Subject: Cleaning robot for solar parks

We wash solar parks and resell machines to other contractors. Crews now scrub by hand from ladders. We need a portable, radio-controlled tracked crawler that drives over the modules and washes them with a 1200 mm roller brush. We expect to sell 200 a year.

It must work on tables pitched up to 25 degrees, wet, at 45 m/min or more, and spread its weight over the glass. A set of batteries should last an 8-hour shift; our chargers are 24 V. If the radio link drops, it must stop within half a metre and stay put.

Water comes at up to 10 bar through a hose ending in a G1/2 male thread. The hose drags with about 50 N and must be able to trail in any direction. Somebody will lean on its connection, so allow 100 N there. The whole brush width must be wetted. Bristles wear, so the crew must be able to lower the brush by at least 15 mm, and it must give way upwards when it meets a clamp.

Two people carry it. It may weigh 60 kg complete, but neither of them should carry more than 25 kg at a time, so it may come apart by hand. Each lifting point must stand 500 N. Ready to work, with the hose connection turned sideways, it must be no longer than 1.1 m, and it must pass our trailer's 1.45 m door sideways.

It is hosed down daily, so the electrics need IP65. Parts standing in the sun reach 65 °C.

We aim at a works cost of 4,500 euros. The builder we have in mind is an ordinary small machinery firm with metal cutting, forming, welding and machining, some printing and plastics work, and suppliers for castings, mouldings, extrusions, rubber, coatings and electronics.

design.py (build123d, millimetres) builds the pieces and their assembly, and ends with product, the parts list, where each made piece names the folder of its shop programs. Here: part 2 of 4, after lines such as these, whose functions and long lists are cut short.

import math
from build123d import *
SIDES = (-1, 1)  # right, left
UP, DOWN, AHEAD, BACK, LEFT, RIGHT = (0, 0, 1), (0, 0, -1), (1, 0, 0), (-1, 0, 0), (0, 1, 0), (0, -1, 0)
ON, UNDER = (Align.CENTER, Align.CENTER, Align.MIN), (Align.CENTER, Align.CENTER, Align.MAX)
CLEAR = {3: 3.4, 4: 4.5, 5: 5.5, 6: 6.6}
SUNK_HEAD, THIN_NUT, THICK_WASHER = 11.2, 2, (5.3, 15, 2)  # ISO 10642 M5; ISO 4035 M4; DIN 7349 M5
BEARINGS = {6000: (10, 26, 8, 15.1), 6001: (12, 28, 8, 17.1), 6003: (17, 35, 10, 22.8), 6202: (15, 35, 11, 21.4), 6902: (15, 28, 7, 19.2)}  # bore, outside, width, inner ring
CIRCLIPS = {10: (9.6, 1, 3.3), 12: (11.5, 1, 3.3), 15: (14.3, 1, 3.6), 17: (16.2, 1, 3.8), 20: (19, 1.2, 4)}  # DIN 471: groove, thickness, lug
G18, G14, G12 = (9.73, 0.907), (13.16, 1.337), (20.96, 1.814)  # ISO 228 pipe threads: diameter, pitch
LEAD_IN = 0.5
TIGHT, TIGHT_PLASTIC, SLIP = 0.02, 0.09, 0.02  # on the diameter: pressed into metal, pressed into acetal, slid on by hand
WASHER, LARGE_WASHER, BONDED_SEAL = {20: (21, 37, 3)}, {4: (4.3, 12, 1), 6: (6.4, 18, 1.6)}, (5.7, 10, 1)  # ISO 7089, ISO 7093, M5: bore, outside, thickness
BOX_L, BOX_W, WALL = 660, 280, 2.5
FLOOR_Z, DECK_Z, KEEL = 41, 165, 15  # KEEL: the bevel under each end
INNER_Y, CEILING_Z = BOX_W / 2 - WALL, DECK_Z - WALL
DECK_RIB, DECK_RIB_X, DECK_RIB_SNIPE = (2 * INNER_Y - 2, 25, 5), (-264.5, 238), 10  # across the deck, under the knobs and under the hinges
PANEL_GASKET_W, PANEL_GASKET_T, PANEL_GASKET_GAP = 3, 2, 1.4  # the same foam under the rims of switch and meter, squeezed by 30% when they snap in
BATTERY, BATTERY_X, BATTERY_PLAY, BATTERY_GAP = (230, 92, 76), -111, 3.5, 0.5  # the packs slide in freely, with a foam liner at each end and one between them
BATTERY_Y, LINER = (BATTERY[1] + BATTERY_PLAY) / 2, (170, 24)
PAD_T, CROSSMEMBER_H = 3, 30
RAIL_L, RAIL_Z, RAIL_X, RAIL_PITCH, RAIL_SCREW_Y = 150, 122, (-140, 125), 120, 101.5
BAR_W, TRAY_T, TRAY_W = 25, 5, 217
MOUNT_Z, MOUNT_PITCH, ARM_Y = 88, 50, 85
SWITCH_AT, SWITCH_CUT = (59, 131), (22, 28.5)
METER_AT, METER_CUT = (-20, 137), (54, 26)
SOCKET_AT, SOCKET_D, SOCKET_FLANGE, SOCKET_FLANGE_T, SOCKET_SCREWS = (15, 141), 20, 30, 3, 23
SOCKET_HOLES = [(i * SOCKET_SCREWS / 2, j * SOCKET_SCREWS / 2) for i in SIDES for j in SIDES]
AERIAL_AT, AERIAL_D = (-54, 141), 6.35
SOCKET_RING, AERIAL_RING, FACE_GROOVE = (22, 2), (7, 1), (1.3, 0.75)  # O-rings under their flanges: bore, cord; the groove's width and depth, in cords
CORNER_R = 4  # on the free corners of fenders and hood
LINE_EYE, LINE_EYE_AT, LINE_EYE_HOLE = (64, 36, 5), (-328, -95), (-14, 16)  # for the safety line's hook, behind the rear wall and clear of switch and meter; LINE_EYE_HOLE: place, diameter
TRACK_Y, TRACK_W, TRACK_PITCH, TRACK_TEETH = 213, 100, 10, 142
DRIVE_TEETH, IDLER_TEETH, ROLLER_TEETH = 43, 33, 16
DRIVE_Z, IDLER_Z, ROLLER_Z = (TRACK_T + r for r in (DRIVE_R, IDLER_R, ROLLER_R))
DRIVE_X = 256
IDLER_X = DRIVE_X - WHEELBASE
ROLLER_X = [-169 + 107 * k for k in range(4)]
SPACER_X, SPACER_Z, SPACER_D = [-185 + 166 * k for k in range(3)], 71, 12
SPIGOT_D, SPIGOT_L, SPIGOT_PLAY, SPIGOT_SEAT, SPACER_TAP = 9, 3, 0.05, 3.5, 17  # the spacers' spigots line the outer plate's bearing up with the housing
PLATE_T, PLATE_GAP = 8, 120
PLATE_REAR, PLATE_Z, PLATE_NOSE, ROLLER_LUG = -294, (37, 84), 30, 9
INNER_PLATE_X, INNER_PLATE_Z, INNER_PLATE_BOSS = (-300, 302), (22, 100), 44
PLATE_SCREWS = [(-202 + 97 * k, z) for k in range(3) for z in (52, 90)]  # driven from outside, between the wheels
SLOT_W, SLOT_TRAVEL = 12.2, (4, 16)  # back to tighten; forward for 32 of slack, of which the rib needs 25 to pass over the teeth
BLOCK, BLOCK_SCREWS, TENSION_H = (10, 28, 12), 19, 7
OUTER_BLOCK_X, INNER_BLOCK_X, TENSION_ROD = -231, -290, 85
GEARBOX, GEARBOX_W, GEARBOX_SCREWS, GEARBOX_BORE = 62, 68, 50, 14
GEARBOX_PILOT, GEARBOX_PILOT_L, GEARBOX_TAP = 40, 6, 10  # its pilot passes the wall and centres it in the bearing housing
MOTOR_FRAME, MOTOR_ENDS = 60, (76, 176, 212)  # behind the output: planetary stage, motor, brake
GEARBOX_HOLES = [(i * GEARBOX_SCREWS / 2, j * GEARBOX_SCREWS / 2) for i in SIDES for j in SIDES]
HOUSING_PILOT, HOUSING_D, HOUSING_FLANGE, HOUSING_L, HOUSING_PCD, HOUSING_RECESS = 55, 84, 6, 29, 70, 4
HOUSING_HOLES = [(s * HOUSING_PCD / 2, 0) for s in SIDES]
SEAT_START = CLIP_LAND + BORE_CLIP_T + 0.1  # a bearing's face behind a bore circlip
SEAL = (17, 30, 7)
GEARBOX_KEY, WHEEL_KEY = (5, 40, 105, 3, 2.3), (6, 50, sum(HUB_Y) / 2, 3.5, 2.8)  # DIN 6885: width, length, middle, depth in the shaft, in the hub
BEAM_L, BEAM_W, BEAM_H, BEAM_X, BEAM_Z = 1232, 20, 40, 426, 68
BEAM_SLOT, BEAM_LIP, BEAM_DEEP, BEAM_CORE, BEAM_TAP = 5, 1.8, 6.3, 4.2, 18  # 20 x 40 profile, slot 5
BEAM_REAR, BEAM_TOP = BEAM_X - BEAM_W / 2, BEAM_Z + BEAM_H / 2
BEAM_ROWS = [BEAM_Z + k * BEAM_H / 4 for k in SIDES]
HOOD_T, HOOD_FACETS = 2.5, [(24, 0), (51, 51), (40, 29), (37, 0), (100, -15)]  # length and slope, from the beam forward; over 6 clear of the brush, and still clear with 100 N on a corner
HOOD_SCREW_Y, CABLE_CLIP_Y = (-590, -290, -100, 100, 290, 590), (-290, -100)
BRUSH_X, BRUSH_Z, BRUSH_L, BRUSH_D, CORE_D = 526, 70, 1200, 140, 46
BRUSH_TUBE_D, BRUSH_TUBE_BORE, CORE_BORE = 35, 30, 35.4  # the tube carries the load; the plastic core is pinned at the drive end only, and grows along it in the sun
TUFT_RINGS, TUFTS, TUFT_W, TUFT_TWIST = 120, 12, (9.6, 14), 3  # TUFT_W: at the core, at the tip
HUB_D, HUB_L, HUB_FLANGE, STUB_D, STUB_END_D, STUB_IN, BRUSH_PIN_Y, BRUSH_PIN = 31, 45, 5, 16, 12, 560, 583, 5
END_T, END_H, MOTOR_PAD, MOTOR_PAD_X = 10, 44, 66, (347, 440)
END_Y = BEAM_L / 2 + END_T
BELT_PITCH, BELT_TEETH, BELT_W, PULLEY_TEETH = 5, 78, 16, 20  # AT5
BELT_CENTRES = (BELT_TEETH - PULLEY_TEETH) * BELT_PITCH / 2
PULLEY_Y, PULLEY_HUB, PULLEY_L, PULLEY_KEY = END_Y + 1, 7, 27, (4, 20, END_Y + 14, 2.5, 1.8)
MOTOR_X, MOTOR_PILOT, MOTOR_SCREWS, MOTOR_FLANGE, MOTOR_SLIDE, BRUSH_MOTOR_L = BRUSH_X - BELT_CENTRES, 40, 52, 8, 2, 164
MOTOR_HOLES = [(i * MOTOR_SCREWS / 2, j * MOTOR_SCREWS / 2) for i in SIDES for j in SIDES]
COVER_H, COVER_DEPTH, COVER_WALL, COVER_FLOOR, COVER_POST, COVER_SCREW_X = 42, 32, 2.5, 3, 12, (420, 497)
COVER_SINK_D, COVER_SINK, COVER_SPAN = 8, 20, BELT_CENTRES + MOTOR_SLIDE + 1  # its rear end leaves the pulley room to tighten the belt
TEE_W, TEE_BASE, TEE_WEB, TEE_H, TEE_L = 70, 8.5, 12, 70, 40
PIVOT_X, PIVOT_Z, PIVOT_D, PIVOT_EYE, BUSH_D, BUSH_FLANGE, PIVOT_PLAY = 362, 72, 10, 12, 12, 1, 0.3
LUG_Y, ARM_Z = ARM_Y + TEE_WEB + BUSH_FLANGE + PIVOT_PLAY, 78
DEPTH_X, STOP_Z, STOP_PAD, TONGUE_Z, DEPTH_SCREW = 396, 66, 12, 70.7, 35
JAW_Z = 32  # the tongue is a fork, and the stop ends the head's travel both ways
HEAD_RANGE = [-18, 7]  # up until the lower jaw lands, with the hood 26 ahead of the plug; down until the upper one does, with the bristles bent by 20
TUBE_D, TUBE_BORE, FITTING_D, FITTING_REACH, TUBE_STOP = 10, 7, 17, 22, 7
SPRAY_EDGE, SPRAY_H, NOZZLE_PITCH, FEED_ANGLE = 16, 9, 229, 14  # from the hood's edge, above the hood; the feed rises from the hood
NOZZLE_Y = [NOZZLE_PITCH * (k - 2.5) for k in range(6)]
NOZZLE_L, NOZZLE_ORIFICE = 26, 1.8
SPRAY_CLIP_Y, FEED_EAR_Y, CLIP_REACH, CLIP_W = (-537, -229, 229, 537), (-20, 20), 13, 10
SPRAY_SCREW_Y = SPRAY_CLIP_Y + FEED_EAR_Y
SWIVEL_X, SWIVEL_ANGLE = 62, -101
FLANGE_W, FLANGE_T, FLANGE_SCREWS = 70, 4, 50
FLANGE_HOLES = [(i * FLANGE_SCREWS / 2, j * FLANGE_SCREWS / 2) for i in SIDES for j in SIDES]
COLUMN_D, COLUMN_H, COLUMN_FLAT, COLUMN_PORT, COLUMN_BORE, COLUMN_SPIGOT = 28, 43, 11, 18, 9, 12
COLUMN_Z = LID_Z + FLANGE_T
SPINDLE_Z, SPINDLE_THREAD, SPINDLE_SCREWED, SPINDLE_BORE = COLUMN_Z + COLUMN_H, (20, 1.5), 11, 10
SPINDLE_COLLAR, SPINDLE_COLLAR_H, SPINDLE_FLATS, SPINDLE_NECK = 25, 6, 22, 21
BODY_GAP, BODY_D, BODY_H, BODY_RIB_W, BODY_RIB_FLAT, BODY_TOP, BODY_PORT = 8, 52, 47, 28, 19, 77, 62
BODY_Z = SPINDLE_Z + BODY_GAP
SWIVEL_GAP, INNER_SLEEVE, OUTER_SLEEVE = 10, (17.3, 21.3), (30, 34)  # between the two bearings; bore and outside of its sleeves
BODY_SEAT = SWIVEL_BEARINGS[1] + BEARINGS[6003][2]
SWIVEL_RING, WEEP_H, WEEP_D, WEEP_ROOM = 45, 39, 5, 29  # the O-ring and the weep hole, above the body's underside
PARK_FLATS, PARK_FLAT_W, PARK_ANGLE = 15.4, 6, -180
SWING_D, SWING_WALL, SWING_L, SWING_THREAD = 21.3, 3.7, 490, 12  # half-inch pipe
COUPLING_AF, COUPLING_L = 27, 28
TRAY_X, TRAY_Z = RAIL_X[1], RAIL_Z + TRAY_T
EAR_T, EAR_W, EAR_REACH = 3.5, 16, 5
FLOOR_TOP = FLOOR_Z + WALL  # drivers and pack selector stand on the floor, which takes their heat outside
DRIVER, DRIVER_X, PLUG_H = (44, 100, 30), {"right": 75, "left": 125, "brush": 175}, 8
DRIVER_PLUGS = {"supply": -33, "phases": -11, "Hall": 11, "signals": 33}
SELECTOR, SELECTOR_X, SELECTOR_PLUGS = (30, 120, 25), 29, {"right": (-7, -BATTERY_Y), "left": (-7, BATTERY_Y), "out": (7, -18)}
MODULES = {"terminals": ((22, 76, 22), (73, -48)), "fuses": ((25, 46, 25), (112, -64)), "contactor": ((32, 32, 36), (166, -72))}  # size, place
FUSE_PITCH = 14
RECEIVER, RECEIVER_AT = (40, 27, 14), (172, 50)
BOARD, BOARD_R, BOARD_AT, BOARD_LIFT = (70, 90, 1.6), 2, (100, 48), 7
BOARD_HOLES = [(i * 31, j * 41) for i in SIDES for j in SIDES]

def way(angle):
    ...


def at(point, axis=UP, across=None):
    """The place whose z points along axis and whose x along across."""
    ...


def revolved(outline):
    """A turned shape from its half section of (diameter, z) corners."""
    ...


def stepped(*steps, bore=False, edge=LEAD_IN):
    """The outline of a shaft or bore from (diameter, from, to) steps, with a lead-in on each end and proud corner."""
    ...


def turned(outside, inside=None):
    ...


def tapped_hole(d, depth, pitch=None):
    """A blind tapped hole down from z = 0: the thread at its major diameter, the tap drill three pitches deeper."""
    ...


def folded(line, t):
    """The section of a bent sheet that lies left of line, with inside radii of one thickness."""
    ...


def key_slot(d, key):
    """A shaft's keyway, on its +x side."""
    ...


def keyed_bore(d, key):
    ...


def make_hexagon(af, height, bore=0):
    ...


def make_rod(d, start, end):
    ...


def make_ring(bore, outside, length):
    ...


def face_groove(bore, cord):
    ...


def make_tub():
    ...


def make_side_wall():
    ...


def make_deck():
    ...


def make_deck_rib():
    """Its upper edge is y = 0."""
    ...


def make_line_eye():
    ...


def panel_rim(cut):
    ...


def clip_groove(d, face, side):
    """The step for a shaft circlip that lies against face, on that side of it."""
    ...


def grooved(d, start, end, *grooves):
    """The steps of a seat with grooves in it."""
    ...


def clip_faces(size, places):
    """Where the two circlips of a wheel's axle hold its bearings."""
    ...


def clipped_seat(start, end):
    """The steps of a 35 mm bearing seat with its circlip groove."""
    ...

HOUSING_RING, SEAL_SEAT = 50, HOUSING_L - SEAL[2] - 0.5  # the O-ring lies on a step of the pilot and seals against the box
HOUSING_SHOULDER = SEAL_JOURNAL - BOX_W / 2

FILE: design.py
HOUSING_OUTSIDE = stepped((HOUSING_RING, 0, 1.5), (HOUSING_PILOT - 0.04, 1.5, PLATE_T), (HOUSING_D, PLATE_T, PLATE_T + HOUSING_FLANGE), (42, PLATE_T + HOUSING_FLANGE, HOUSING_L))
HOUSING_INSIDE = stepped((GEARBOX_PILOT, 0, HOUSING_RECESS), *clipped_seat(HOUSING_RECESS, HOUSING_SHOULDER), (26, HOUSING_SHOULDER, SEAL_SEAT), (SEAL[1], SEAL_SEAT, HOUSING_L), bore=True)


def make_bearing_housing():
    with BuildPart() as housing:
        add(turned(HOUSING_OUTSIDE, HOUSING_INSIDE))
        with Locations(*HOUSING_HOLES, *GEARBOX_HOLES):
            Hole(CLEAR[5] / 2)
    return housing.part


def block_holes(x):
    return [(x, IDLER_Z + k * BLOCK_SCREWS / 2) for k in SIDES]


ROLLER_HOLES, SPACER_HOLES = [(x, ROLLER_Z) for x in ROLLER_X], [(x, SPACER_Z) for x in SPACER_X]
PLATE_SEAT = BEARINGS[6902][1] - TIGHT
SLOT_ENDS = (IDLER_X - SLOT_TRAVEL[0], IDLER_X + SLOT_TRAVEL[1])
INNER_PLATE_HOLES = ROLLER_HOLES + SPACER_HOLES + PLATE_SCREWS + [(DRIVE_X + x, DRIVE_Z + z) for x, z in GEARBOX_HOLES]
INNER_PLATE_TAPS = [(DRIVE_X + x, DRIVE_Z + z) for x, z in HOUSING_HOLES]


def make_track_plate(outline, bore, block_x, holes, lead_ins):
    """A plate of the right track frame: x forward, y up. holes: places and diameter; lead_ins: at how many ends of the bore, from the top."""
    with BuildPart() as plate:
        with BuildSketch():
            add(outline)
            with Locations((DRIVE_X, DRIVE_Z)):
                Circle(bore / 2, mode=Mode.SUBTRACT)
            with Locations((sum(SLOT_ENDS) / 2, IDLER_Z)):
                SlotCenterToCenter(sum(SLOT_TRAVEL), SLOT_W, mode=Mode.SUBTRACT)
            for places, d in (*holes, (block_holes(block_x), 4)):
                with Locations(*places):
                    Circle(d / 2, mode=Mode.SUBTRACT)
        extrude(amount=PLATE_T)
        chamfer(plate.edges().filter_by(GeomType.CIRCLE).filter_by(lambda e: abs(e.radius - bore / 2) < 0.01).sort_by(Axis.Z)[-lead_ins:], LEAD_IN)
    return plate.part


def make_outer_plate():
    """The right one: z = 0 lies on the spacers."""
    low, high = PLATE_Z
    with BuildSketch() as outline:
        Polygon((PLATE_REAR, low), (DRIVE_X, low), (DRIVE_X, high), (PLATE_REAR, high), align=None)
        fillet(outline.vertices().group_by(Axis.X)[0], 6)
        with Locations((DRIVE_X, low + PLATE_NOSE)):
            Circle(PLATE_NOSE)
        with Locations(*ROLLER_HOLES):
            Circle(ROLLER_LUG)
    with BuildPart() as plate:
        add(make_track_plate(outline.sketch, PLATE_SEAT, OUTER_BLOCK_X, [(ROLLER_HOLES + SPACER_HOLES, CLEAR[5])], 2))
        with Locations(*[at((x, y, 0), DOWN) for x, y in SPACER_HOLES]):
            Hole(SPIGOT_D / 2, SPIGOT_SEAT)
    return plate.part


def make_inner_plate():
    """The right one: z = 0 lies on the box."""
    (rear, front), (low, high), top = INNER_PLATE_X, INNER_PLATE_Z, DRIVE_Z + INNER_PLATE_BOSS
    with BuildSketch() as outline:
        Polygon((rear + 20, low), (front - 20, low), (front, low + 20), (front, top), (DRIVE_X - INNER_PLATE_BOSS, top), (DRIVE_X - INNER_PLATE_BOSS - top + high, high), (rear, high), (rear, low + 20), align=None)
        fillet(outline.vertices(), 6)
    with BuildPart() as plate:
        add(make_track_plate(outline.sketch, HOUSING_PILOT, INNER_BLOCK_X, [(INNER_PLATE_HOLES, CLEAR[5]), (INNER_PLATE_TAPS, 5)], 1))
        with Locations(*[(x, y, PLATE_T) for x, y in SPACER_HOLES]):
            Hole(SPIGOT_D / 2, SPIGOT_SEAT)
        with Locations(*[at((x, y, 0), DOWN) for x, y in SPACER_HOLES]):
            CounterSinkHole(CLEAR[5] / 2, SUNK_HEAD / 2, counter_sink_angle=90)
    return plate.part


def left_hand(right):
    with BuildPart() as plate:
        add(right)
        mirror(about=Plane.XY.offset(PLATE_T / 2), mode=Mode.REPLACE)
    return plate.part


def make_left_inner_plate():
    return left_hand(make_inner_plate())


def make_left_outer_plate():
    return left_hand(make_outer_plate())


def make_tension_block():
    with BuildPart() as block:
        Box(*BLOCK, align=ON)
        with Locations(*[(0, k * BLOCK_SCREWS / 2) for k in SIDES]):
            Hole(CLEAR[4] / 2)
        with Locations(at((0, 0, TENSION_H), AHEAD)):
            Hole(CLEAR[6] / 2)
    return block.part


# The traction gearmotor: its output turns about z, its flange lies on z = 0 and the motor points to -x.
MOTOR_AXIS, LEAD_BOX_X = MOTOR_FRAME / 2 - GEARBOX_W, 20 - MOTOR_ENDS[1]
LEAD_BOX, OUTPUT_D, OUTPUT_COLLAR = (25, 14, 22), 25, (44, 12, 16)


def make_gearbox():
    with BuildPart() as gearbox:
        with BuildSketch():
            RectangleRounded(GEARBOX, GEARBOX, 4)
        extrude(amount=-GEARBOX_W)
        with Locations(at((-GEARBOX / 2, 0, MOTOR_AXIS), BACK)):
            Cylinder(MOTOR_FRAME / 2 - 1, MOTOR_ENDS[0] - GEARBOX / 2, align=ON)
        add(turned(stepped((GEARBOX_PILOT - SLIP, -1, GEARBOX_PILOT_L))))
        Hole(OUTPUT_D / 2 + 0.05)
        with Locations((0, 0, -OUTPUT_COLLAR[2])):
            Cylinder(OUTPUT_COLLAR[0] / 2 + 0.1, OUTPUT_COLLAR[1] + 0.1, mode=Mode.SUBTRACT)
        with Locations(*GEARBOX_HOLES):
            add(tapped_hole(5, GEARBOX_TAP), mode=Mode.SUBTRACT)
    return gearbox.part


def make_gearbox_output():
    with BuildPart() as output:
        add(make_rod(OUTPUT_D, 0.5 - GEARBOX_W, -0.5))
        with Locations((0, 0, -OUTPUT_COLLAR[2])):
            Cylinder(OUTPUT_COLLAR[0] / 2, OUTPUT_COLLAR[1])
        with BuildSketch():
            add(keyed_bore(GEARBOX_BORE, GEARBOX_KEY))
        extrude(amount=-GEARBOX_W, mode=Mode.SUBTRACT)
    return output.part


def motor_section():
    with BuildSketch() as section:
        Rectangle(MOTOR_FRAME, MOTOR_FRAME)
        chamfer(section.vertices(), 6)
    return section.sketch


def make_traction_motor():
    with BuildPart() as motor:
        with BuildSketch(Plane((-MOTOR_ENDS[0], 0, MOTOR_AXIS), x_dir=LEFT, z_dir=BACK)):
            add(motor_section())
        extrude(amount=MOTOR_ENDS[1] - MOTOR_ENDS[0])
        with Locations((LEAD_BOX_X, 0, -GEARBOX_W)):  # sockets on the side away from the flange for the phases and the Hall sensors
            Box(LEAD_BOX[0], LEAD_BOX[2], LEAD_BOX[1], align=UNDER)
    return motor.part


def make_brake():
    with BuildPart() as brake:
        with Locations(at((-MOTOR_ENDS[1], 0, MOTOR_AXIS), BACK)):
            add(turned(stepped((56, 0, MOTOR_ENDS[2] - MOTOR_ENDS[1] - 6), (30, MOTOR_ENDS[2] - MOTOR_ENDS[1] - 6, MOTOR_ENDS[2] - MOTOR_ENDS[1]), edge=1)))
    return brake.part


# ---------------------------------------------------------------- brush head
def beam_section():
    """The outline of the 20 x 40 profile and that of its middle void."""
    half = [(BEAM_SLOT / 2, 0), (BEAM_SLOT / 2, BEAM_LIP), (5.5, BEAM_LIP), (5.5, 3.3), (2.5, BEAM_DEEP)]
    slot = [(-u, v) for u, v in half] + half[::-1]
    w, h, outline = BEAM_W / 2, BEAM_H / 2, []
    for s in SIDES:
        outline += [(s * x, s * y) for x, y in [(1 - w, -h), *[(u, v - h) for u, v in slot], (w - 1, -h), (w, 1 - h), *[(w - v, u + k * h / 2) for k in SIDES for u, v in slot], (w, h - 1)]]
    quarter = [(8, 2.8), (6.1, 2.8), (2.7, 6.2)]
    upper = quarter + [(-x, y) for x, y in quarter[::-1]]
    return outline, upper + [(-x, -y) for x, y in upper]


def make_beam():
    outline, void = beam_section()
    cores = [(0, z - BEAM_Z) for z in BEAM_ROWS]
    with BuildPart() as beam:
        with BuildSketch():
            Polygon(*outline, align=None)
            Polygon(*void, align=None, mode=Mode.SUBTRACT)
            with Locations(*cores):
                Circle(BEAM_CORE / 2, mode=Mode.SUBTRACT)
        extrude(amount=BEAM_L / 2, both=True)
        with Locations(*[at((x, y, s * BEAM_L / 2), (0, 0, s)) for s in SIDES for x, y in cores]):
            Cylinder(2.5, BEAM_TAP, align=UNDER, mode=Mode.SUBTRACT)
    return beam.part


def hood_line():
    """The hood's underside, from the beam forward."""
    line = [(BEAM_REAR, BEAM_TOP)]
    for length, slope in HOOD_FACETS:
        line.append(tuple(p + length * v for p, v in zip(line[-1], way(slope))))
    return line


def on_hood(y, x=0, z=0):
    """A place on top of the hood's front facet, from under the spray line."""
    (edge_x, edge_z), (c, s) = hood_line()[-1], way(HOOD_FACETS[-1][1])
    return at((edge_x, y, edge_z), (-s, 0, c), (c, 0, s)) * Pos(x - SPRAY_EDGE, 0, HOOD_T + z)


def make_hood():
    with BuildPart() as hood:
        with BuildSketch(Plane.XZ):
            add(folded(hood_line(), HOOD_T))
        extrude(amount=BEAM_L / 2, both=True)
        fillet(hood.edges().filter_by(lambda e: abs(e.length - HOOD_T) < 0.01).sort_by(Axis.X)[-2:], CORNER_R)
        with Locations(*[(BEAM_X, y, BEAM_TOP) for y in HOOD_SCREW_Y]):
            Cylinder(CLEAR[5] / 2, 4 * HOOD_T, mode=Mode.SUBTRACT)
        with Locations(*[on_hood(y) for y in NOZZLE_Y]):
            Cylinder(5, 4 * HOOD_T, mode=Mode.SUBTRACT)
        with Locations(*[on_hood(y, -CLIP_REACH) for y in SPRAY_SCREW_Y]):
            Cylinder(CLEAR[4] / 2, 4 * HOOD_T, mode=Mode.SUBTRACT)
    return hood.part


END_SEAT, END_SEAT_DEPTH, END_LIP = BEARINGS[6001][1] - TIGHT, BEARINGS[6001][2], 22  # the drive bearing's seat, and the hole in the lip behind it
FLOATING_SEAT = BEARINGS[6001][1] + 2 * SLIP  # the idle bearing slides in a through bore
MOTOR_SHAFT_SLOT, PILOT_DEPTH = 20, 3.5
KEEPERS, KEEPER_WASHER = [(BRUSH_X - 13, BRUSH_Z + k * 13) for k in SIDES], LARGE_WASHER[4]  # two washers hold the drive bearing in its seat


def make_end_plate(drive):
    """x forward, y up, z to the right, as both plates stand."""
    inner, outer = (0, END_T) if drive else (END_T, 0)
    inward, outward = (DOWN, UP) if drive else (UP, DOWN)
    seat, depth = (END_SEAT, END_SEAT_DEPTH) if drive else (FLOATING_SEAT, END_T)
    with BuildPart() as plate:
        with BuildSketch() as flat:
            with Locations((BEAM_REAR, BRUSH_Z)):
                Rectangle(BRUSH_X - BEAM_REAR, END_H, align=(Align.MIN, Align.CENTER))
            if drive:
                with Locations((sum(MOTOR_PAD_X) / 2, BRUSH_Z)):
                    Rectangle(MOTOR_PAD_X[1] - MOTOR_PAD_X[0], MOTOR_PAD)
            fillet(flat.vertices().filter_by(lambda v: v.X < BRUSH_X - 1), 3)
            with Locations((BRUSH_X, BRUSH_Z)):
                Circle(END_H / 2)
                Circle(END_LIP / 2, mode=Mode.SUBTRACT)
            if drive:
                with Locations(*[(MOTOR_X + x, BRUSH_Z + z) for x, z in MOTOR_HOLES]):
                    SlotCenterToCenter(2 * MOTOR_SLIDE, CLEAR[5], mode=Mode.SUBTRACT)
                with Locations((MOTOR_X, BRUSH_Z)):
                    SlotCenterToCenter(2 * MOTOR_SLIDE, MOTOR_SHAFT_SLOT, mode=Mode.SUBTRACT)
                with Locations(*[(x, BRUSH_Z) for x in COVER_SCREW_X], *KEEPERS):
                    Circle(2, mode=Mode.SUBTRACT)
        extrude(amount=END_T)
        with Locations(at((BRUSH_X, BRUSH_Z, inner), inward)):
            add(turned([(seat, -depth), (seat, -LEAD_IN), (seat + 2 * LEAD_IN, 0)]), mode=Mode.SUBTRACT)
        with Locations(*[at((BEAM_X, z, outer), outward) for z in BEAM_ROWS]):
            CounterSinkHole(CLEAR[5] / 2, SUNK_HEAD / 2, counter_sink_angle=90)
        if drive:
            with BuildSketch():
                with Locations((MOTOR_X, BRUSH_Z)):
                    SlotCenterToCenter(2 * MOTOR_SLIDE, MOTOR_PILOT + 0.2)
            extrude(amount=PILOT_DEPTH, mode=Mode.SUBTRACT)
    return plate.part


def make_drive_end_plate():
    return make_end_plate(True)


def make_idle_end_plate():
    return make_end_plate(False)


COVER_X = BRUSH_X - COVER_SPAN / 2
COVER_POSTS = [(x - COVER_X, 0) for x in COVER_SCREW_X]


def make_belt_cover():
    with BuildPart() as cover:
        with BuildSketch():
            SlotCenterToCenter(COVER_SPAN, COVER_H)
        extrude(amount=COVER_DEPTH)
        chamfer(cover.faces().sort_by(Axis.Z)[-1].edges(), 1)
        with BuildSketch():
            SlotCenterToCenter(COVER_SPAN, COVER_H - 2 * COVER_WALL)
            with Locations(*COVER_POSTS):
                Circle(COVER_POST / 2, mode=Mode.SUBTRACT)
        extrude(amount=COVER_DEPTH - COVER_FLOOR, mode=Mode.SUBTRACT)
        with Locations(*[(x, y, COVER_DEPTH) for x, y in COVER_POSTS]):
            CounterBoreHole(CLEAR[4] / 2, COVER_SINK_D / 2, COVER_SINK)
    return cover.part


def cross_pinned(shape):
    with BuildPart() as part:
        add(shape)
        with Locations(at((0, 0, BRUSH_PIN_Y), AHEAD)):
            Hole(BRUSH_PIN / 2)
    return part.part


HUB_END, HUB_SOCKET = BRUSH_L / 2 + HUB_FLANGE, HUB_L + 2


def make_brush_tube():
    with BuildPart() as tube:
        Cylinder(BRUSH_TUBE_D / 2, BRUSH_L)
        with Locations(*[at((0, 0, s * BRUSH_L / 2), (0, 0, s)) for s in SIDES]):
            CounterBoreHole(BRUSH_TUBE_BORE / 2, HUB_D / 2, HUB_SOCKET)
        with Locations(*[at((0, 0, s * BRUSH_PIN_Y), AHEAD) for s in SIDES]):
            Hole(BRUSH_PIN / 2)
    return tube.part


def make_brush_core():
    return cross_pinned(turned([(CORE_D, -HUB_END), (CORE_D, HUB_END)], stepped((CORE_BORE, -HUB_END, HUB_END), bore=True, edge=1)))


def make_bristles():
    """Staggered rings of flared tufts whose tracks overlap by 4, set in a chevron that works the dirt toward both ends; each tuft of filaments is one solid"""
    tuft, (root, tip) = ((CORE_D / 2 + 1, -5), (BRUSH_D / 2, -5), (BRUSH_D / 2, 5), (CORE_D / 2 + 1, 5)), TUFT_W
    with BuildPart() as ring:
        with BuildSketch():
            Polygon(*[tuple(r * v for v in way(360 * k / TUFTS + turn)) for k in range(TUFTS) for r, turn in tuft], align=None)
        extrude(amount=tip / 2, both=True)
        add(revolved([(CORE_D, -root / 2), (BRUSH_D + 1, -tip / 2), (BRUSH_D + 1, tip / 2), (CORE_D, root / 2)]), mode=Mode.INTERSECT)
    steps = [k - (TUFT_RINGS - 1) / 2 for k in range(TUFT_RINGS)]
    return Part([Location((0, 0, k * (BRUSH_L - tip) / (TUFT_RINGS - 1)), (0, 0, abs(k) * TUFT_TWIST + n % 2 * 180 / TUFTS)) * ring.solid() for n, k in enumerate(steps)])


HUB_OUTSIDE = stepped((HUB_D + TIGHT_PLASTIC, BRUSH_L / 2 - HUB_L, BRUSH_L / 2), (BRUSH_TUBE_D, BRUSH_L / 2, HUB_END), edge=1)
HUB_INSIDE = stepped((STUB_D, BRUSH_L / 2 - HUB_L, HUB_END), bore=True)
STUB_GROOVE = clip_groove(STUB_END_D, BEAM_L / 2 + END_SEAT_DEPTH, 1)
DRIVE_STUB_OUTSIDE = stepped((STUB_D, STUB_IN, BEAM_L / 2), (STUB_END_D + TIGHT / 2, BEAM_L / 2, STUB_GROOVE[1]), STUB_GROOVE, (STUB_END_D - SLIP, STUB_GROOVE[2], PULLEY_Y + PULLEY_L))
IDLE_STUB_OUTSIDE = stepped((STUB_D, STUB_IN, BEAM_L / 2), *grooved(STUB_END_D + TIGHT / 2, BEAM_L / 2, END_Y + 1, STUB_GROOVE))


def make_brush_hub():
    return cross_pinned(turned(HUB_OUTSIDE, HUB_INSIDE))


def make_drive_stub():
    with BuildPart() as stub:
        add(cross_pinned(turned(DRIVE_STUB_OUTSIDE)))
        add(key_slot(STUB_END_D, PULLEY_KEY), mode=Mode.SUBTRACT)
    return stub.part


def make_idle_stub():
    return cross_pinned(turned(IDLE_STUB_OUTSIDE))


def make_brush_motor():
    """Planetary gearbox and motor; its face lies on z = 0."""
    with BuildPart() as motor:
        add(turned([(MOTOR_FRAME, -62), (MOTOR_FRAME, -48), (MOTOR_FRAME - 2, -48), (MOTOR_FRAME - 2, -46), (MOTOR_FRAME, -46), (MOTOR_FRAME, 0), (MOTOR_PILOT, 0), (MOTOR_PILOT, 3)]))
        for face, thick in ((0, MOTOR_FLANGE), (-62, 12)):
            with BuildSketch(Plane.XY.offset(face)):
                RectangleRounded(MOTOR_FRAME + 2, MOTOR_FRAME + 2, 3)
            extrude(amount=-thick)
        with BuildSketch(Plane.XY.offset(-74)):
            add(motor_section())
        extrude(amount=74 - BRUSH_MOTOR_L)
        with Locations(at((16, 16, -BRUSH_MOTOR_L), DOWN)):  # cable gland
            add(make_hexagon(13, 10))
        with Locations((0, 0, 3)):
            Hole(6.02, 30)
        with Locations(*MOTOR_HOLES):
            Cylinder(2.5, MOTOR_FLANGE, align=UNDER, mode=Mode.SUBTRACT)
    return motor.part


def make_brush_motor_shaft():
    with BuildPart() as shaft:
        add(make_rod(STUB_END_D, BEAM_L / 2 - 26, PULLEY_Y + PULLEY_L))
        add(key_slot(STUB_END_D, PULLEY_KEY), mode=Mode.SUBTRACT)
    return shaft.part


PULLEY_R = PULLEY_TEETH * BELT_PITCH / (2 * math.pi)
BELT_LAND, BELT_BACK, BELT_TOOTH, PULLEY_FLANGE = 0.61, 0.89, (3.6, 2.5, 1.2), 1.5  # BELT_TOOTH: root, tip, height
SET_SCREW_R = STUB_END_D / 2 + PULLEY_KEY[0] - PULLEY_KEY[3]  # its tip bears on the key


def make_pulley():
    tip, (wide, narrow, deep) = PULLEY_R - BELT_LAND, BELT_TOOTH
    with BuildPart() as pulley:
        with BuildSketch(Plane.XY.offset(PULLEY_HUB)):
            Circle(tip)
            with PolarLocations(tip, PULLEY_TEETH):
                Polygon((0, wide / 2 + 0.15), (-deep, narrow / 2 + 0.15), (-deep, -narrow / 2 - 0.15), (0, -wide / 2 - 0.15), align=None, mode=Mode.SUBTRACT)
        extrude(amount=PULLEY_L - PULLEY_HUB)
        Cylinder(12.5, PULLEY_HUB, align=ON)
        with Locations((0, 0, PULLEY_HUB), (0, 0, PULLEY_L - PULLEY_FLANGE)):
            Cylinder(17.5, PULLEY_FLANGE, align=ON)
        with BuildSketch():
            add(keyed_bore(STUB_END_D, PULLEY_KEY))
        extrude(amount=PULLEY_L, mode=Mode.SUBTRACT)
        with Locations(at((0, 0, PULLEY_HUB - 2.5), AHEAD)):
            Cylinder(2, 13, align=ON, mode=Mode.SUBTRACT)
    return pulley.part


def make_brush_belt():
    def point(s, h):
        half = BELT_TEETH * BELT_PITCH / 2
        flip, s = (1, s % half) if s % (2 * half) < half else (-1, s % half)
        turn = max(s - BELT_CENTRES, 0) / PULLEY_R
        return flip * (min(s, BELT_CENTRES) - BELT_CENTRES / 2 + (PULLEY_R + h) * math.sin(turn)), -flip * (PULLEY_R + h) * math.cos(turn)

    root, tip, high = BELT_TOOTH
    tooth = ((-root / 2, 0), (-tip / 2, high), (tip / 2, high), (root / 2, 0))
    with BuildPart() as belt:
        with BuildSketch():
            SlotCenterToCenter(BELT_CENTRES, 2 * (PULLEY_R + BELT_BACK))
            Polygon(*[point(k * BELT_PITCH + u, 0.04 - BELT_LAND - h) for k in range(BELT_TEETH) for u, h in tooth], align=None, mode=Mode.SUBTRACT)
        extrude(amount=BELT_W / 2, both=True)
    return belt.part


# ---------------------------------------------------------------- brush mount; each bracket's foot lies on x = 0, y is up
def tee_section():
    half = [(0, TEE_W / 2), (TEE_BASE, TEE_W / 2), (TEE_BASE, TEE_WEB / 2), (TEE_H, TEE_WEB / 2)]
    return half + [(x, -z) for x, z in half[::-1]]


ARM_EYE, LUG_EYE = (PIVOT_X - BOX_L / 2, PIVOT_Z - ARM_Z), (BEAM_REAR - PIVOT_X, PIVOT_Z - BEAM_Z)
WALL_BOLTS = [(MOUNT_Z - ARM_Z, k * MOUNT_PITCH / 2) for k in SIDES]
BEAM_BOLTS = [(z - BEAM_Z, k * MOUNT_PITCH / 2) for z in BEAM_ROWS for k in SIDES]
TONGUE_HOLE = BEAM_REAR - DEPTH_X


def eye_web(eye):
    """A web that tapers from the foot to an eye."""
    tangents = []
    for s in SIDES:
        to_corner = Vector(TEE_BASE, s * TEE_L / 2) - Vector(eye)
        tangents.append(Vector(eye) + to_corner.normalized().rotate(Axis.Z, -s * math.degrees(math.acos(PIVOT_EYE / to_corner.length))) * PIVOT_EYE)
    with BuildSketch() as web:
        with BuildLine():
            Polyline(tangents[1], (TEE_BASE, TEE_L / 2), (0, TEE_L / 2), (0, -TEE_L / 2), (TEE_BASE, -TEE_L / 2), tangents[0])
            ThreePointArc(tangents[0], (eye[0] + PIVOT_EYE, eye[1]), tangents[1])
        make_face()
    return web.sketch


def stop_web():
    pad = STOP_Z - ARM_Z
    with BuildSketch() as web:
        Polygon((0, -TEE_L / 2), (TEE_H, -TEE_L / 2), (TEE_H, pad), (TEE_H - STOP_PAD, pad), (TEE_BASE, TEE_L / 2), (0, TEE_L / 2), align=None)
        fillet(web.vertices().sort_by_distance((TEE_H - STOP_PAD, pad, 0))[0], 10)
    return web.sketch


JAW_LOW, JAW_TIP = JAW_Z - BEAM_Z, TONGUE_HOLE + 8


def jaw_top(x):
    """The lower jaw's top face, which lies flat under the stop when the head is lifted."""
    c, s = way(HEAD_RANGE[0])
    return x, LUG_EYE[1] + (ARM_Z - TEE_L / 2 - PIVOT_Z + s * (LUG_EYE[0] - x)) / c


def tongue_blank():
    with BuildSketch() as web:
        Polygon((0, JAW_LOW), (JAW_TIP, JAW_LOW), (JAW_TIP, TEE_L / 2), (0, TEE_L / 2), align=None)
    return web.sketch


def tongue_mouth():
    under, out = TONGUE_Z - BEAM_Z, JAW_TIP + 8
    with BuildSketch() as mouth:
        Polygon(jaw_top(TEE_BASE), jaw_top(out), (out, under), (TEE_BASE, under), align=None)
        fillet(mouth.vertices(), 6.5)
    return mouth.sketch


def make_bracket(web, bolts, d, hole=None, hole_d=0, low=-TEE_L / 2):
    with BuildPart() as bracket:
        with Locations((0, low, 0)):
            Box(TEE_BASE, TEE_L / 2 - low, TEE_W, align=(Align.MIN, Align.MIN, Align.CENTER))
        with BuildSketch():
            add(web)
        extrude(amount=TEE_WEB / 2, both=True)
        with Locations(*[at((0, y, z), AHEAD) for y, z in bolts]):
            Hole(CLEAR[d] / 2)
        if hole:
            with Locations(hole):
                Hole(hole_d / 2)
    return bracket.part


def make_arm():
    return make_bracket(eye_web(ARM_EYE), WALL_BOLTS, 6, Pos(ARM_EYE), PIVOT_D)


def make_lug():
    return make_bracket(eye_web(LUG_EYE), BEAM_BOLTS, 5, Pos(LUG_EYE), BUSH_D)


def make_depth_stop():
    return make_bracket(stop_web(), WALL_BOLTS, 6)


def make_tongue():
    with BuildPart() as tongue:
        add(make_bracket(tongue_blank() - tongue_mouth(), BEAM_BOLTS, 5, low=JAW_LOW))
        with Locations(at((TONGUE_HOLE, TEE_L / 2, 0), LEFT)):
            Hole(3, TEE_L / 2)
    return tongue.part


PIN_L, PIN_HOLE = 35, 30.5  # ISO 2341 B


def make_clevis_pin():
    with BuildPart() as pin:
        add(turned([(PIVOT_D - 2, -PIN_L), (PIVOT_D - 0.05, 2 - PIN_L), (PIVOT_D - 0.05, 0), (18, 0), (18, 3), (16, 4)]))
        with Locations(at((0, 0, -PIN_HOLE), AHEAD)):
            Hole(1.6)
    return pin.part


def make_bush():
    return revolved([(PIVOT_D + 0.05, BUSH_FLANGE), (18, BUSH_FLANGE), (18, 0), (BUSH_D + 2 * TIGHT, 0), (BUSH_D + 2 * TIGHT, -8.2), (BUSH_D - 0.6, -9), (PIVOT_D + 0.05, -9)])


def make_r_clip():
    wire, length = 2.5, 45
    grip, eye, bend, y = (PIVOT_D + wire) / 2 + 0.05, 2.4 * wire, 2 * wire, 3.2 * wire
    x = math.sqrt((grip + bend) ** 2 - y ** 2)
    back = -x - math.sqrt((bend + eye) ** 2 - (y - eye) ** 2)
    f, g, tip = eye / (eye + bend), grip / (grip + bend), length + back - eye - wire / 2
    with BuildPart() as clip:
        with BuildLine() as path:
            Line((tip, 0), (back, 0))
            a = TangentArc((back, 0), (back + f * (-x - back), eye + f * (y - eye)), tangent=(-1, 0))
            b = TangentArc(a @ 1, (-g * x, g * y), tangent=a % 1)
            c = TangentArc(b @ 1, (g * x, g * y), tangent=b % 1)
            TangentArc(c @ 1, (x + 0.77 * bend, y - 0.64 * bend), tangent=c % 1)
        with BuildSketch(Plane((tip, 0, 0), z_dir=BACK)):
            Circle(wire / 2)
        sweep(path=path.line)
    return clip.part


# ---------------------------------------------------------------- water
def make_push_in(ports, stud):
    """A push-in tee or elbow on the hood; ports: the ways in which its tubes leave."""
    with BuildPart() as fitting:
        with Locations((0, 0, SPRAY_H)):
            Sphere(FITTING_D / 2 - 1.2)
        places = [at((0, 0, SPRAY_H), port, port_across(port)) for port in ports]
        with Locations(*places):
            add(turned([(FITTING_D - 3, 0), (FITTING_D - 3, 7), (FITTING_D, 9), (FITTING_D, FITTING_REACH - 4), (FITTING_D - 1.5, FITTING_REACH - 3)]))
        if stud:
            add(turned([(G18[0] - 1, -9), (G18[0], -8.5), (G18[0], 0), (13, 0), (13, SPRAY_H - 2)]))
            with Locations((0, 0, SPRAY_H)):
                Cylinder(2.75, 20, align=UNDER, mode=Mode.SUBTRACT)
        with Locations(*places):
            add(turned([(TUBE_BORE, -2), (TUBE_BORE, TUBE_STOP), (TUBE_D, TUBE_STOP), (TUBE_D, FITTING_REACH)]), mode=Mode.SUBTRACT)
    return fitting.part


def port_across(port):
    return AHEAD if abs(port[1]) > 0.9 else LEFT


FEED_PORT = (-way(FEED_ANGLE)[0], 0, way(FEED_ANGLE)[1])


def make_feed_tee():
    with BuildPart() as tee:
        add(make_push_in([RIGHT, LEFT, FEED_PORT], False))
        with BuildSketch():  # its foot takes the hose's pull into the hood
            with Locations((-CLIP_REACH, 0)):
                SlotCenterToCenter(FEED_EAR_Y[1] - FEED_EAR_Y[0], CLIP_W, rotation=90)
            Rectangle(CLIP_REACH, FITTING_REACH, align=(Align.MAX, Align.CENTER))
            with Locations(*[(-CLIP_REACH, y) for y in FEED_EAR_Y]):
                Circle(CLEAR[4] / 2, mode=Mode.SUBTRACT)
        extrude(amount=CLIP_FOOT)
    return tee.part


def make_collar():
    return revolved([(TUBE_D + 0.1, 0), (TUBE_D + 2.5, 0), (TUBE_D + 2.5, 1), (FITTING_D - 1, 1), (FITTING_D - 1, 3), (TUBE_D + 0.1, 3)])


def make_nozzle():
    with BuildPart() as nozzle:
        add(make_hexagon(13, 10))
        add(turned([(10, 10), (10, NOZZLE_L - 2), (7, NOZZLE_L)]))
        add(turned([(G18[0], 0), (G18[0], 9), (5, 9), (5, NOZZLE_L - 4), (NOZZLE_ORIFICE, NOZZLE_L - 2), (NOZZLE_ORIFICE, NOZZLE_L)]), mode=Mode.SUBTRACT)
        with Locations((0, 0, NOZZLE_L)):
            Box(1.2, 10, 2, mode=Mode.SUBTRACT)  # spreads the fan along the brush
    return nozzle.part


LONG_TUBE, SHORT_TUBE = NOZZLE_PITCH - 2 * TUBE_STOP, NOZZLE_PITCH / 2 - 2 * TUBE_STOP


def make_spray_tube(length):
    with BuildPart() as tube:
        Cylinder(TUBE_D / 2, length)
        Hole(TUBE_BORE / 2)
    return tube.part


def make_long_spray_tube():
    return make_spray_tube(LONG_TUBE)


def make_short_spray_tube():
    return make_spray_tube(SHORT_TUBE)


CLIP_FOOT, CABLE_D, CABLE_CLIP_H = 2, 8, 5.5

def make_p_clip(d, high, screw):
    """Its screw stands on the origin; what it holds runs along y."""
    with BuildPart() as clip:
        with BuildSketch(Plane.XZ):
            with Locations((CLIP_REACH, high)):
                Circle(d / 2 + 1.3)
                Rectangle(d / 2, high, align=(Align.MAX, Align.MAX))
            with Locations((-5, 0)):
                Rectangle(CLIP_REACH + 5, CLIP_FOOT, align=(Align.MIN, Align.MIN))
            with Locations((CLIP_REACH, high)):
                Circle(d / 2, mode=Mode.SUBTRACT)
        extrude(amount=CLIP_W / 2, both=True)
        Hole(CLEAR[screw] / 2)
    return clip.part


def make_pedestal_flange():
    with BuildPart() as flange:
        with BuildSketch():
            RectangleRounded(FLANGE_W, FLANGE_W, 3)
            Circle(COLUMN_SPIGOT / 2 + 0.1, mode=Mode.SUBTRACT)
            with Locations(*FLANGE_HOLES):
                Circle(CLEAR[5] / 2, mode=Mode.SUBTRACT)
        extrude(amount=FLANGE_T)
    return flange.part


COLUMN_OUTSIDE = stepped((COLUMN_SPIGOT, 0.5 - FLANGE_T, 0), (COLUMN_D, 0, COLUMN_H))
COLUMN_FLOOR, COLUMN_TAP, COLUMN_DRILL, PORT_TAP, COLUMN_FLAT_FROM = COLUMN_PORT - 8, SPINDLE_SCREWED + 2.5, SPINDLE_SCREWED + 5, 13, COLUMN_PORT - 10


def make_pedestal_column():
    thread, pitch = SPINDLE_THREAD
    with BuildPart() as column:
        add(turned(COLUMN_OUTSIDE))
        with Locations((COLUMN_FLAT, 0, COLUMN_PORT)):
            Box(COLUMN_D, COLUMN_D, 2 * (COLUMN_PORT - COLUMN_FLAT_FROM), align=(Align.MIN, Align.CENTER, Align.CENTER), mode=Mode.SUBTRACT)
        add(revolved([(0, COLUMN_FLOOR - 0.3 * COLUMN_BORE), (COLUMN_BORE, COLUMN_FLOOR), (COLUMN_BORE, COLUMN_H), (0, COLUMN_H)]), mode=Mode.SUBTRACT)
        with Locations((0, 0, COLUMN_H)):
            CounterBoreHole((thread - pitch) / 2, thread / 2, COLUMN_TAP, COLUMN_DRILL)
        with Locations(at((COLUMN_FLAT, 0, COLUMN_PORT), AHEAD)):
            add(tapped_hole(G14[0], PORT_TAP, G14[1]), mode=Mode.SUBTRACT)
    return column.part


OUTLET_L = 31


def make_outlet():
    with BuildPart() as outlet:
        add(turned([(G14[0] - 1.2, -7), (G14[0], -6.4), (G14[0], 0), (15, 0), (15, 14), (FITTING_D - 0.5, 14), (FITTING_D - 0.5, OUTLET_L - 1), (FITTING_D - 2, OUTLET_L)]))
        with Locations((0, 0, 0), (0, 0, 12)):
            add(make_hexagon(17, 7))
        add(turned([(TUBE_BORE + 1, -7), (TUBE_BORE + 1, 16), (TUBE_D, 16), (TUBE_D, OUTLET_L)]), mode=Mode.SUBTRACT)
    return outlet.part


SPINDLE_SEAT, SPINDLE_PARK = BODY_GAP + SEAT_START, BODY_GAP + WEEP_H
SPINDLE_RING, RING_GROOVE = BODY_GAP + SWIVEL_RING, (13.7, 2.6)
SPINDLE_TOP, SPINDLE_RELIEF = SPINDLE_RING + 4, (17.6, 2.5)
SPINDLE_OUTSIDE = stepped(
    (SPINDLE_THREAD[0], -SPINDLE_SCREWED, -SPINDLE_RELIEF[1]), (SPINDLE_RELIEF[0], -SPINDLE_RELIEF[1], 0), (SPINDLE_COLLAR, 0, SPINDLE_COLLAR_H), (SPINDLE_NECK, SPINDLE_COLLAR_H, SPINDLE_SEAT),
    *grooved(17 - SLIP, SPINDLE_SEAT, SPINDLE_TOP, clip_groove(17, BODY_GAP + BODY_SEAT, 1), (RING_GROOVE[0], SPINDLE_RING - RING_GROOVE[1] / 2, SPINDLE_RING + RING_GROOVE[1] / 2)), edge=0.3)
SPINDLE_INSIDE = [(SPINDLE_BORE, -SPINDLE_SCREWED), (SPINDLE_BORE, SPINDLE_TOP)]


def make_swivel_spindle():
    with BuildPart() as spindle:
        add(turned(SPINDLE_OUTSIDE, SPINDLE_INSIDE))
        with Locations(*[(s * (SPINDLE_FLATS / 2 + 5), 0, 0) for s in SIDES]):
            Box(10, SPINDLE_COLLAR, SPINDLE_COLLAR_H, align=ON, mode=Mode.SUBTRACT)
        with Locations((0, 0, SPINDLE_PARK)), PolarLocations(PARK_FLATS / 2, 4):
            Box(10, SPINDLE_COLLAR, PARK_FLAT_W, align=(Align.MIN, Align.CENTER, Align.CENTER), mode=Mode.SUBTRACT)
    return spindle.part


def make_inner_sleeve():
    return make_ring(*INNER_SLEEVE, SWIVEL_GAP)


def make_outer_sleeve():
    return make_ring(*OUTER_SLEEVE, SWIVEL_GAP)


BODY_WAY, BODY_TAP, BODY_RIB_R, BODY_EDGE, BODY_NECK, BODY_SLOPE = 14, SWING_THREAD + 2, 3, 2, 45, 6
BODY_OUTSIDE = [(BODY_D - 2 * BODY_EDGE, 0), (BODY_D, BODY_EDGE), (BODY_D, BODY_H - BODY_SLOPE), (BODY_NECK, BODY_H), (BODY_NECK, BODY_TOP)]
BODY_INSIDE = stepped(*clipped_seat(0, BODY_SEAT), (WEEP_ROOM, BODY_SEAT, WEEP_H + 3), (17.1, WEEP_H + 3, SWIVEL_RING + 5), (BODY_WAY, SWIVEL_RING + 5, BODY_PORT + 3), bore=True)


def make_swivel_body():
    with BuildPart() as body:
        add(turned(BODY_OUTSIDE))
        add(revolved([(0, 0), *BODY_INSIDE[:-2], (BODY_WAY, BODY_PORT + 3), (0, BODY_PORT + 3 + 0.3 * BODY_WAY)]), mode=Mode.SUBTRACT)
        with BuildSketch(Plane.XY.offset(BODY_H)):  # all round the rib that takes the tube
            Circle(BODY_D)
            RectangleRounded(2 * BODY_RIB_FLAT, BODY_RIB_W, BODY_RIB_R, mode=Mode.SUBTRACT)
        extrude(amount=BODY_TOP, mode=Mode.SUBTRACT)
        chamfer(body.faces().sort_by(Axis.Z)[-1].edges(), BODY_EDGE)
        with Locations(at((BODY_RIB_FLAT, 0, BODY_PORT), AHEAD)):
            add(tapped_hole(G12[0], BODY_TAP, G12[1]), mode=Mode.SUBTRACT)
        with Locations(at((0, 0, WEEP_H), AHEAD)):
            Cylinder(WEEP_D / 2, BODY_D, align=ON, mode=Mode.SUBTRACT)
    return body.part


SWING_OUTSIDE = [(G12[0] - 2, 0), (G12[0], 1), (G12[0], SWING_THREAD + 3), (SWING_D, SWING_THREAD + 3.5)]


def make_swing_tube():
    bore = SWING_D - 2 * SWING_WALL
    return turned(SWING_OUTSIDE + [(d, SWING_L - z) for d, z in SWING_OUTSIDE[::-1]], [(bore, 0), (bore, SWING_L)])


def make_coupling():
    return make_hexagon(COUPLING_AF, COUPLING_L, G12[0])


def make_hose_connector():
    return turned([(G12[0] - 2, -11), (G12[0], -10), (G12[0], 0), (24, 0), (24, 30), (22, 32), (22, 70), (19, 80)], [(13, -11), (13, 80)])


# ---------------------------------------------------------------- electrics
def ear_holes(size):
    return [(0, k * (size[1] / 2 + EAR_REACH)) for k in SIDES]


def make_module(size, plugs=()):
    """A cased unit with two ears, and keyed sockets on top."""
    with BuildPart() as module:
        Box(*size, align=ON)
        chamfer(module.faces().sort_by(Axis.Z)[-1].edges(), 1.5)
        Box(EAR_W, size[1] + 4 * EAR_REACH, EAR_T, align=ON)
        with Locations(*ear_holes(size)):
            Hole(CLEAR[4] / 2)
        for x, y in plugs:
            with Locations((x, y, size[2])):
                Box(10, 16, PLUG_H, align=ON)
    return module.part


def make_driver():
    return make_module(DRIVER, [(0, y) for y in DRIVER_PLUGS.values()])


def make_pack_selector():
    return make_module(SELECTOR, SELECTOR_PLUGS.values())


def make_terminal_block():
    size = MODULES["terminals"][0]
    with BuildPart() as block:
        add(make_module(size))
        with Locations((0, 0, size[2])), GridLocations(11, 10, 2, 7):  # the clamping screws
            Hole(2.5, 4)
    return block.part


def make_fuse_box():
    size = MODULES["fuses"][0]
    with BuildPart() as box:
        add(make_module(size))
        with Locations((0, 0, size[2])), GridLocations(0, FUSE_PITCH, 1, 3):  # the three blade fuses
            Box(19, 6, 5, align=ON)
    return box.part


def make_contactor():
    return make_module(MODULES["contactor"][0])


def make_receiver():
    with BuildPart() as receiver:
        Box(*RECEIVER, align=ON)
        chamfer(receiver.faces().sort_by(Axis.Z)[-1].edges(), 1.5)
    return receiver.part


FLOOR_SCREWS = [(x, y) for size, x in [*[(DRIVER, x) for x in DRIVER_X.values()], (SELECTOR, SELECTOR_X)] for _, y in ear_holes(size)]
MODULE_SCREWS = [(x + u, y + v) for size, (x, y) in MODULES.values() for u, v in ear_holes(size)]
BOARD_POSTS = [(BOARD_AT[0] + x, BOARD_AT[1] + y) for x, y in BOARD_HOLES]
RAIL_SCREWS = [(x + k * RAIL_PITCH / 2, s * RAIL_SCREW_Y) for x in RAIL_X for k in SIDES for s in SIDES]
STANDOFF_D = 4.2


def make_tray():
    with BuildPart() as tray:
        with BuildSketch():
            with Locations((TRAY_X, 0)):
                RectangleRounded(RAIL_L, TRAY_W, 6)
            for places, d in ((RAIL_SCREWS[4:], CLEAR[4]), (MODULE_SCREWS, 4), (BOARD_POSTS, STANDOFF_D)):
                with Locations(*places):
                    Circle(d / 2, mode=Mode.SUBTRACT)
        extrude(amount=TRAY_T)
    return tray.part


def make_controller():
    with BuildPart() as board:
        with BuildSketch():
            RectangleRounded(*BOARD[:2], BOARD_R)
            with Locations(*BOARD_HOLES):
                Circle(1.6, mode=Mode.SUBTRACT)
        extrude(amount=BOARD[2])
    return board.part


BATTERY_PLUG, STRAP = (24, 18, 12), (25, 80, 22, 2)  # STRAP: width, span, height, thickness


def make_battery():
    with BuildPart() as battery:
        Box(*BATTERY, align=UNDER)
        fillet(battery.edges().filter_by(Axis.Z), 6)
        with Locations((BATTERY[0] / 2 - BATTERY_PLUG[0], 0, 0)):  # keyed XT60 plug
            Box(*BATTERY_PLUG, align=ON)
        with Locations((BATTERY[0] / 2 - 2.5 * BATTERY_PLUG[0], 0, 0)):  # charge socket
            add(make_ring(5.5, 12, 6))
        width, span, high, t = STRAP
        with BuildSketch(Plane.YZ):  # carry strap
            RectangleRounded(span, 2 * high, high - 4)
            RectangleRounded(span - 2 * t, 2 * (high - t), high - 4 - t, mode=Mode.SUBTRACT)
        extrude(amount=width / 2, both=True)
    return battery.part


def make_snap_in(cut, rim, depth):
    """A panel unit: its rim presses on its gasket at z = 0, and two wedges bear behind the wall."""
    with BuildPart() as unit:
        Box(*panel_rim(cut), rim, align=ON)
        fillet(unit.edges().filter_by(Axis.Z), 1)
        Box(cut[0] - 0.2, cut[1] - 0.2, depth, align=UNDER)
        with BuildSketch(Plane.YZ):
            end, grip = cut[1] / 2, PANEL_GASKET_GAP + WALL
            Polygon((end - 0.2, -grip), (end + 0.5, -grip), (end - 0.2, -grip - 8.5), align=None)
            mirror(about=Plane.YZ)
        extrude(amount=5, both=True)
    return unit.part


SWITCH_DEPTH, METER_DEPTH, ROCKER_PIVOT, ROCKER_TILT = 26, 18, 1.1, 8
PANEL_X = -BOX_L / 2 - PANEL_GASKET_GAP


def make_switch_housing():
    with BuildPart() as housing:
        add(make_snap_in(SWITCH_CUT, 2 * ROCKER_PIVOT, SWITCH_DEPTH))
        with Locations((0, 0, -5)):
            Box(SWITCH_CUT[0] - 1.7, SWITCH_CUT[1] - 2.3, 10, align=ON, mode=Mode.SUBTRACT)
        with Locations(at((0, 0, ROCKER_PIVOT), AHEAD)):
            Cylinder(0.65, SWITCH_CUT[0] - 0.8, mode=Mode.SUBTRACT)
    return housing.part


def make_switch_rocker():
    r = SWITCH_CUT[1] / 2 - 1.3
    with BuildPart() as rocker:
        with BuildSketch(Plane.YZ):
            Circle(r)
            Polygon((0, 2.5), (-r, 4.3), (-r, -2), (r, -2), (r, 4.3), align=None, mode=Mode.INTERSECT)
        extrude(amount=SWITCH_CUT[0] / 2 - 1, both=True)
        Cylinder(0.6, SWITCH_CUT[0] - 0.9, rotation=(0, 90, 0))
    return rocker.part


def make_meter():
    with BuildPart() as meter:
        add(make_snap_in(METER_CUT, 2, METER_DEPTH))
        with Locations((0, 0, 2)):
            Box(42, 18, 1, mode=Mode.SUBTRACT)  # window
        with Locations((24.5, -9, 2)):
            Cylinder(2, 2)  # button
    return meter.part


SOCKET_L, SOCKET_BACK, PLUG_L = 14, 14, 70


def make_socket():
    with BuildPart() as socket:
        add(turned([(SOCKET_D - 1, -SOCKET_BACK), (SOCKET_D, 0.5 - SOCKET_BACK), (SOCKET_D, 0), (SOCKET_D, SOCKET_L)]))
        with BuildSketch():
            RectangleRounded(SOCKET_FLANGE, SOCKET_FLANGE, 3)
            with Locations(*SOCKET_HOLES):
                Circle(CLEAR[3] / 2, mode=Mode.SUBTRACT)
        extrude(amount=SOCKET_FLANGE_T)
        add(face_groove(*SOCKET_RING), mode=Mode.SUBTRACT)
        with Locations((0, 0, SOCKET_L)):
            Hole(8, 10)
        with Locations((0, 14, 0)):  # the sprung cover, held open by the plug
            Box(16, 6, 12, align=(Align.CENTER, Align.MIN, Align.MIN))
        with Locations(at((0, 17, 24), LEFT)):
            add(turned([(28, 0), (28, 4), (25, 6)]))
    return socket.part


def make_plug():
    """Its z = 0 is the socket's mouth."""
    with BuildPart() as plug:
        add(turned([(25, -9), (25, 4), (21, 5), (21, 26), (23, 26), (23, 36), (15, 40), (11, PLUG_L)]))
        with Locations((0, 0, -9)):
            add(make_ring(15.9, SOCKET_D, 9), mode=Mode.SUBTRACT)
    return plug.part


AERIAL_BACK, AERIAL_FOOT, AERIAL_STEM, AERIAL_OUT = 10, 16, 22, 30
SMA = (AERIAL_D, 0.706)  # 1/4-36 UNS


def make_aerial_bulkhead():
    with BuildPart() as bulkhead:
        add(turned([(AERIAL_D - 1, -AERIAL_BACK), (AERIAL_D, 0.5 - AERIAL_BACK), (AERIAL_D, 0), (9, 0), (9, AERIAL_FOOT), (AERIAL_D, AERIAL_FOOT), (AERIAL_D, AERIAL_STEM)]))
        add(make_hexagon(11, 3))
        add(face_groove(*AERIAL_RING), mode=Mode.SUBTRACT)
    return bulkhead.part


def make_aerial():
    with BuildPart() as aerial:
        add(turned([(10, AERIAL_FOOT), (10, AERIAL_OUT)]))
        with Locations(at((0, 0, AERIAL_OUT), LEFT)):
            add(turned([(7, -6), (11, -4), (11, 20), (8, 72), (5, 74)]))
        Cylinder(AERIAL_D / 2, AERIAL_STEM + 1.5, align=ON, mode=Mode.SUBTRACT)
    return aerial.part


def lead(d, finish, *corners, body="chassis"):
    """A cable along straight runs, bent at each corner to a little over three diameters."""
    points = [Vector(c) for c in corners]
    runs = [(b - a).normalized() for a, b in zip(points, points[1:])]
    through = [(points[0], runs[0])]
    for corner, a, b in zip(points[1:], runs, runs[1:]):
        reach = 3.25 * d * math.tan(math.radians(a.get_angle(b)) / 2)
        through += [(corner - a * reach, a)] * ((corner - a * reach - through[-1][0]).length > 2) + [(corner + b * reach, b)]
    through = through[:len(through) - ((points[-1] - through[-1][0]).length < 2)] + [(points[-1], runs[-1])]
    return {"d": d, "finish": finish, "through": [[body, [round(v, 2) for v in p], [round(v, 3) for v in r]] for p, r in through]}


def twin_lead(d, *corners):
    """A red and a black core, side by side across the robot."""
    return [lead(d, finish, *[(x, y + s * 0.55 * d, z) for x, y, z in corners]) for s, finish in zip(SIDES, ("black rubber", "red rubber"))]


def named(piece, *numbers):
    return [f"{piece}-{n}" for n in numbers]


def every(piece, count):
    return named(piece, *range(1, count + 1))


def share(piece, each, k):
    """The copies that belong to the k-th unit, counted from 0."""
    return named(piece, *range(k * each + 1, (k + 1) * each + 1))


def thread(male, size, start, end):
    return {"male": male, "d": size[0], "pitch": size[1], "from": list(start), "to": list(end)}


def put(copies, direction=UP, travel=200):
    return {"put": [copies] if isinstance(copies, str) else copies, "from": list(direction), "travel": travel}


def across(x, y, z, s, turn=0):
    """On side s, y from the middle, with z outboard."""
    c, n = way(turn)
    return at((x, s * y, z), (0, s, 0), (c, 0, n))


def meshed(x, teeth, near=0):
    """The turn, close to near, at which a wheel's grooves take the track's teeth."""
    step = 360 / teeth
    turn = -90 - (x - IDLER_X) / TRACK_PITCH * step + step / 2
    return turn + step * round((near - turn) / step)


if __name__ == "__main__":
    DRIVE_TURN, IDLER_TURN = meshed(DRIVE_X, DRIVE_TEETH, 100), meshed(IDLER_X, IDLER_TEETH, 110)
    ROLLERS = [(s, x) for s in SIDES for x in ROLLER_X]
    PULLEYS = (BRUSH_X, MOTOR_X)
    BRACKETS = [-LUG_Y, LUG_Y, 0]
    LINER_Z = FLOOR_TOP + CROSSMEMBER_H - LINER[1] / 2
    FLAT = lambda y: at((0, y, 0), RIGHT)  # for a plate drawn with x forward and y up
    front_wall = lambda y, z, out=0: at((BOX_L / 2 + out, y, z), AHEAD)
    rear_wall = lambda y, z, x=-BOX_L / 2: at((x, y, z), BACK, RIGHT)
    drive = lambda y, s: across(DRIVE_X, y, DRIVE_Z, s, DRIVE_TURN)
    swivel = lambda z: Location((SWIVEL_X, 0, BODY_Z + z), (0, 0, SWIVEL_ANGLE))
    swing = lambda r: swivel(BODY_PORT) * at((r, 0, 0), AHEAD)
    collar = lambda y, port: on_hood(y) * at((0, 0, SPRAY_H), port, port_across(port)) * Pos(0, 0, FITTING_REACH - 3)
    pin = lambda s, deep=0: across(PIVOT_X, LUG_Y + TEE_WEB / 2 + PIVOT_PLAY - deep, PIVOT_Z, s, -90)
    outlet = at((SWIVEL_X + COLUMN_FLAT, 0, COLUMN_Z + COLUMN_PORT), AHEAD)
    brush_motor = across(MOTOR_X, BEAM_L / 2, BRUSH_Z, -1)

    def across_brush(s, length):
        return at((BRUSH_X - length / 2, s * BRUSH_PIN_Y, BRUSH_Z), AHEAD) * turned(stepped((BRUSH_PIN + TIGHT_PLASTIC, 0, length)), [(3, 0), (3, length)])

    def clips(size, places):
        inner, outer = clip_faces(size, places)
        return inner - CIRCLIPS[BEARINGS[size][0]][1], outer

    def copies(piece, places):
        return [place * piece for place in places]

    assembly = Compound(children=[
        make_tub(),  # Tub-1
        *copies(make_side_wall(), [FLAT(-INNER_Y), FLAT(BOX_W / 2)]),  # Side wall
        Pos(0, 0, CEILING_Z) * make_deck(),  # Deck-1
        *copies(make_deck_rib(), [at((x - DECK_RIB[2] / 2, 0, CEILING_Z), AHEAD) for x in DECK_RIB_X]),  # Deck rib
        Pos(*LINE_EYE_AT, DECK_Z) * make_line_eye(),  # Line eye-1
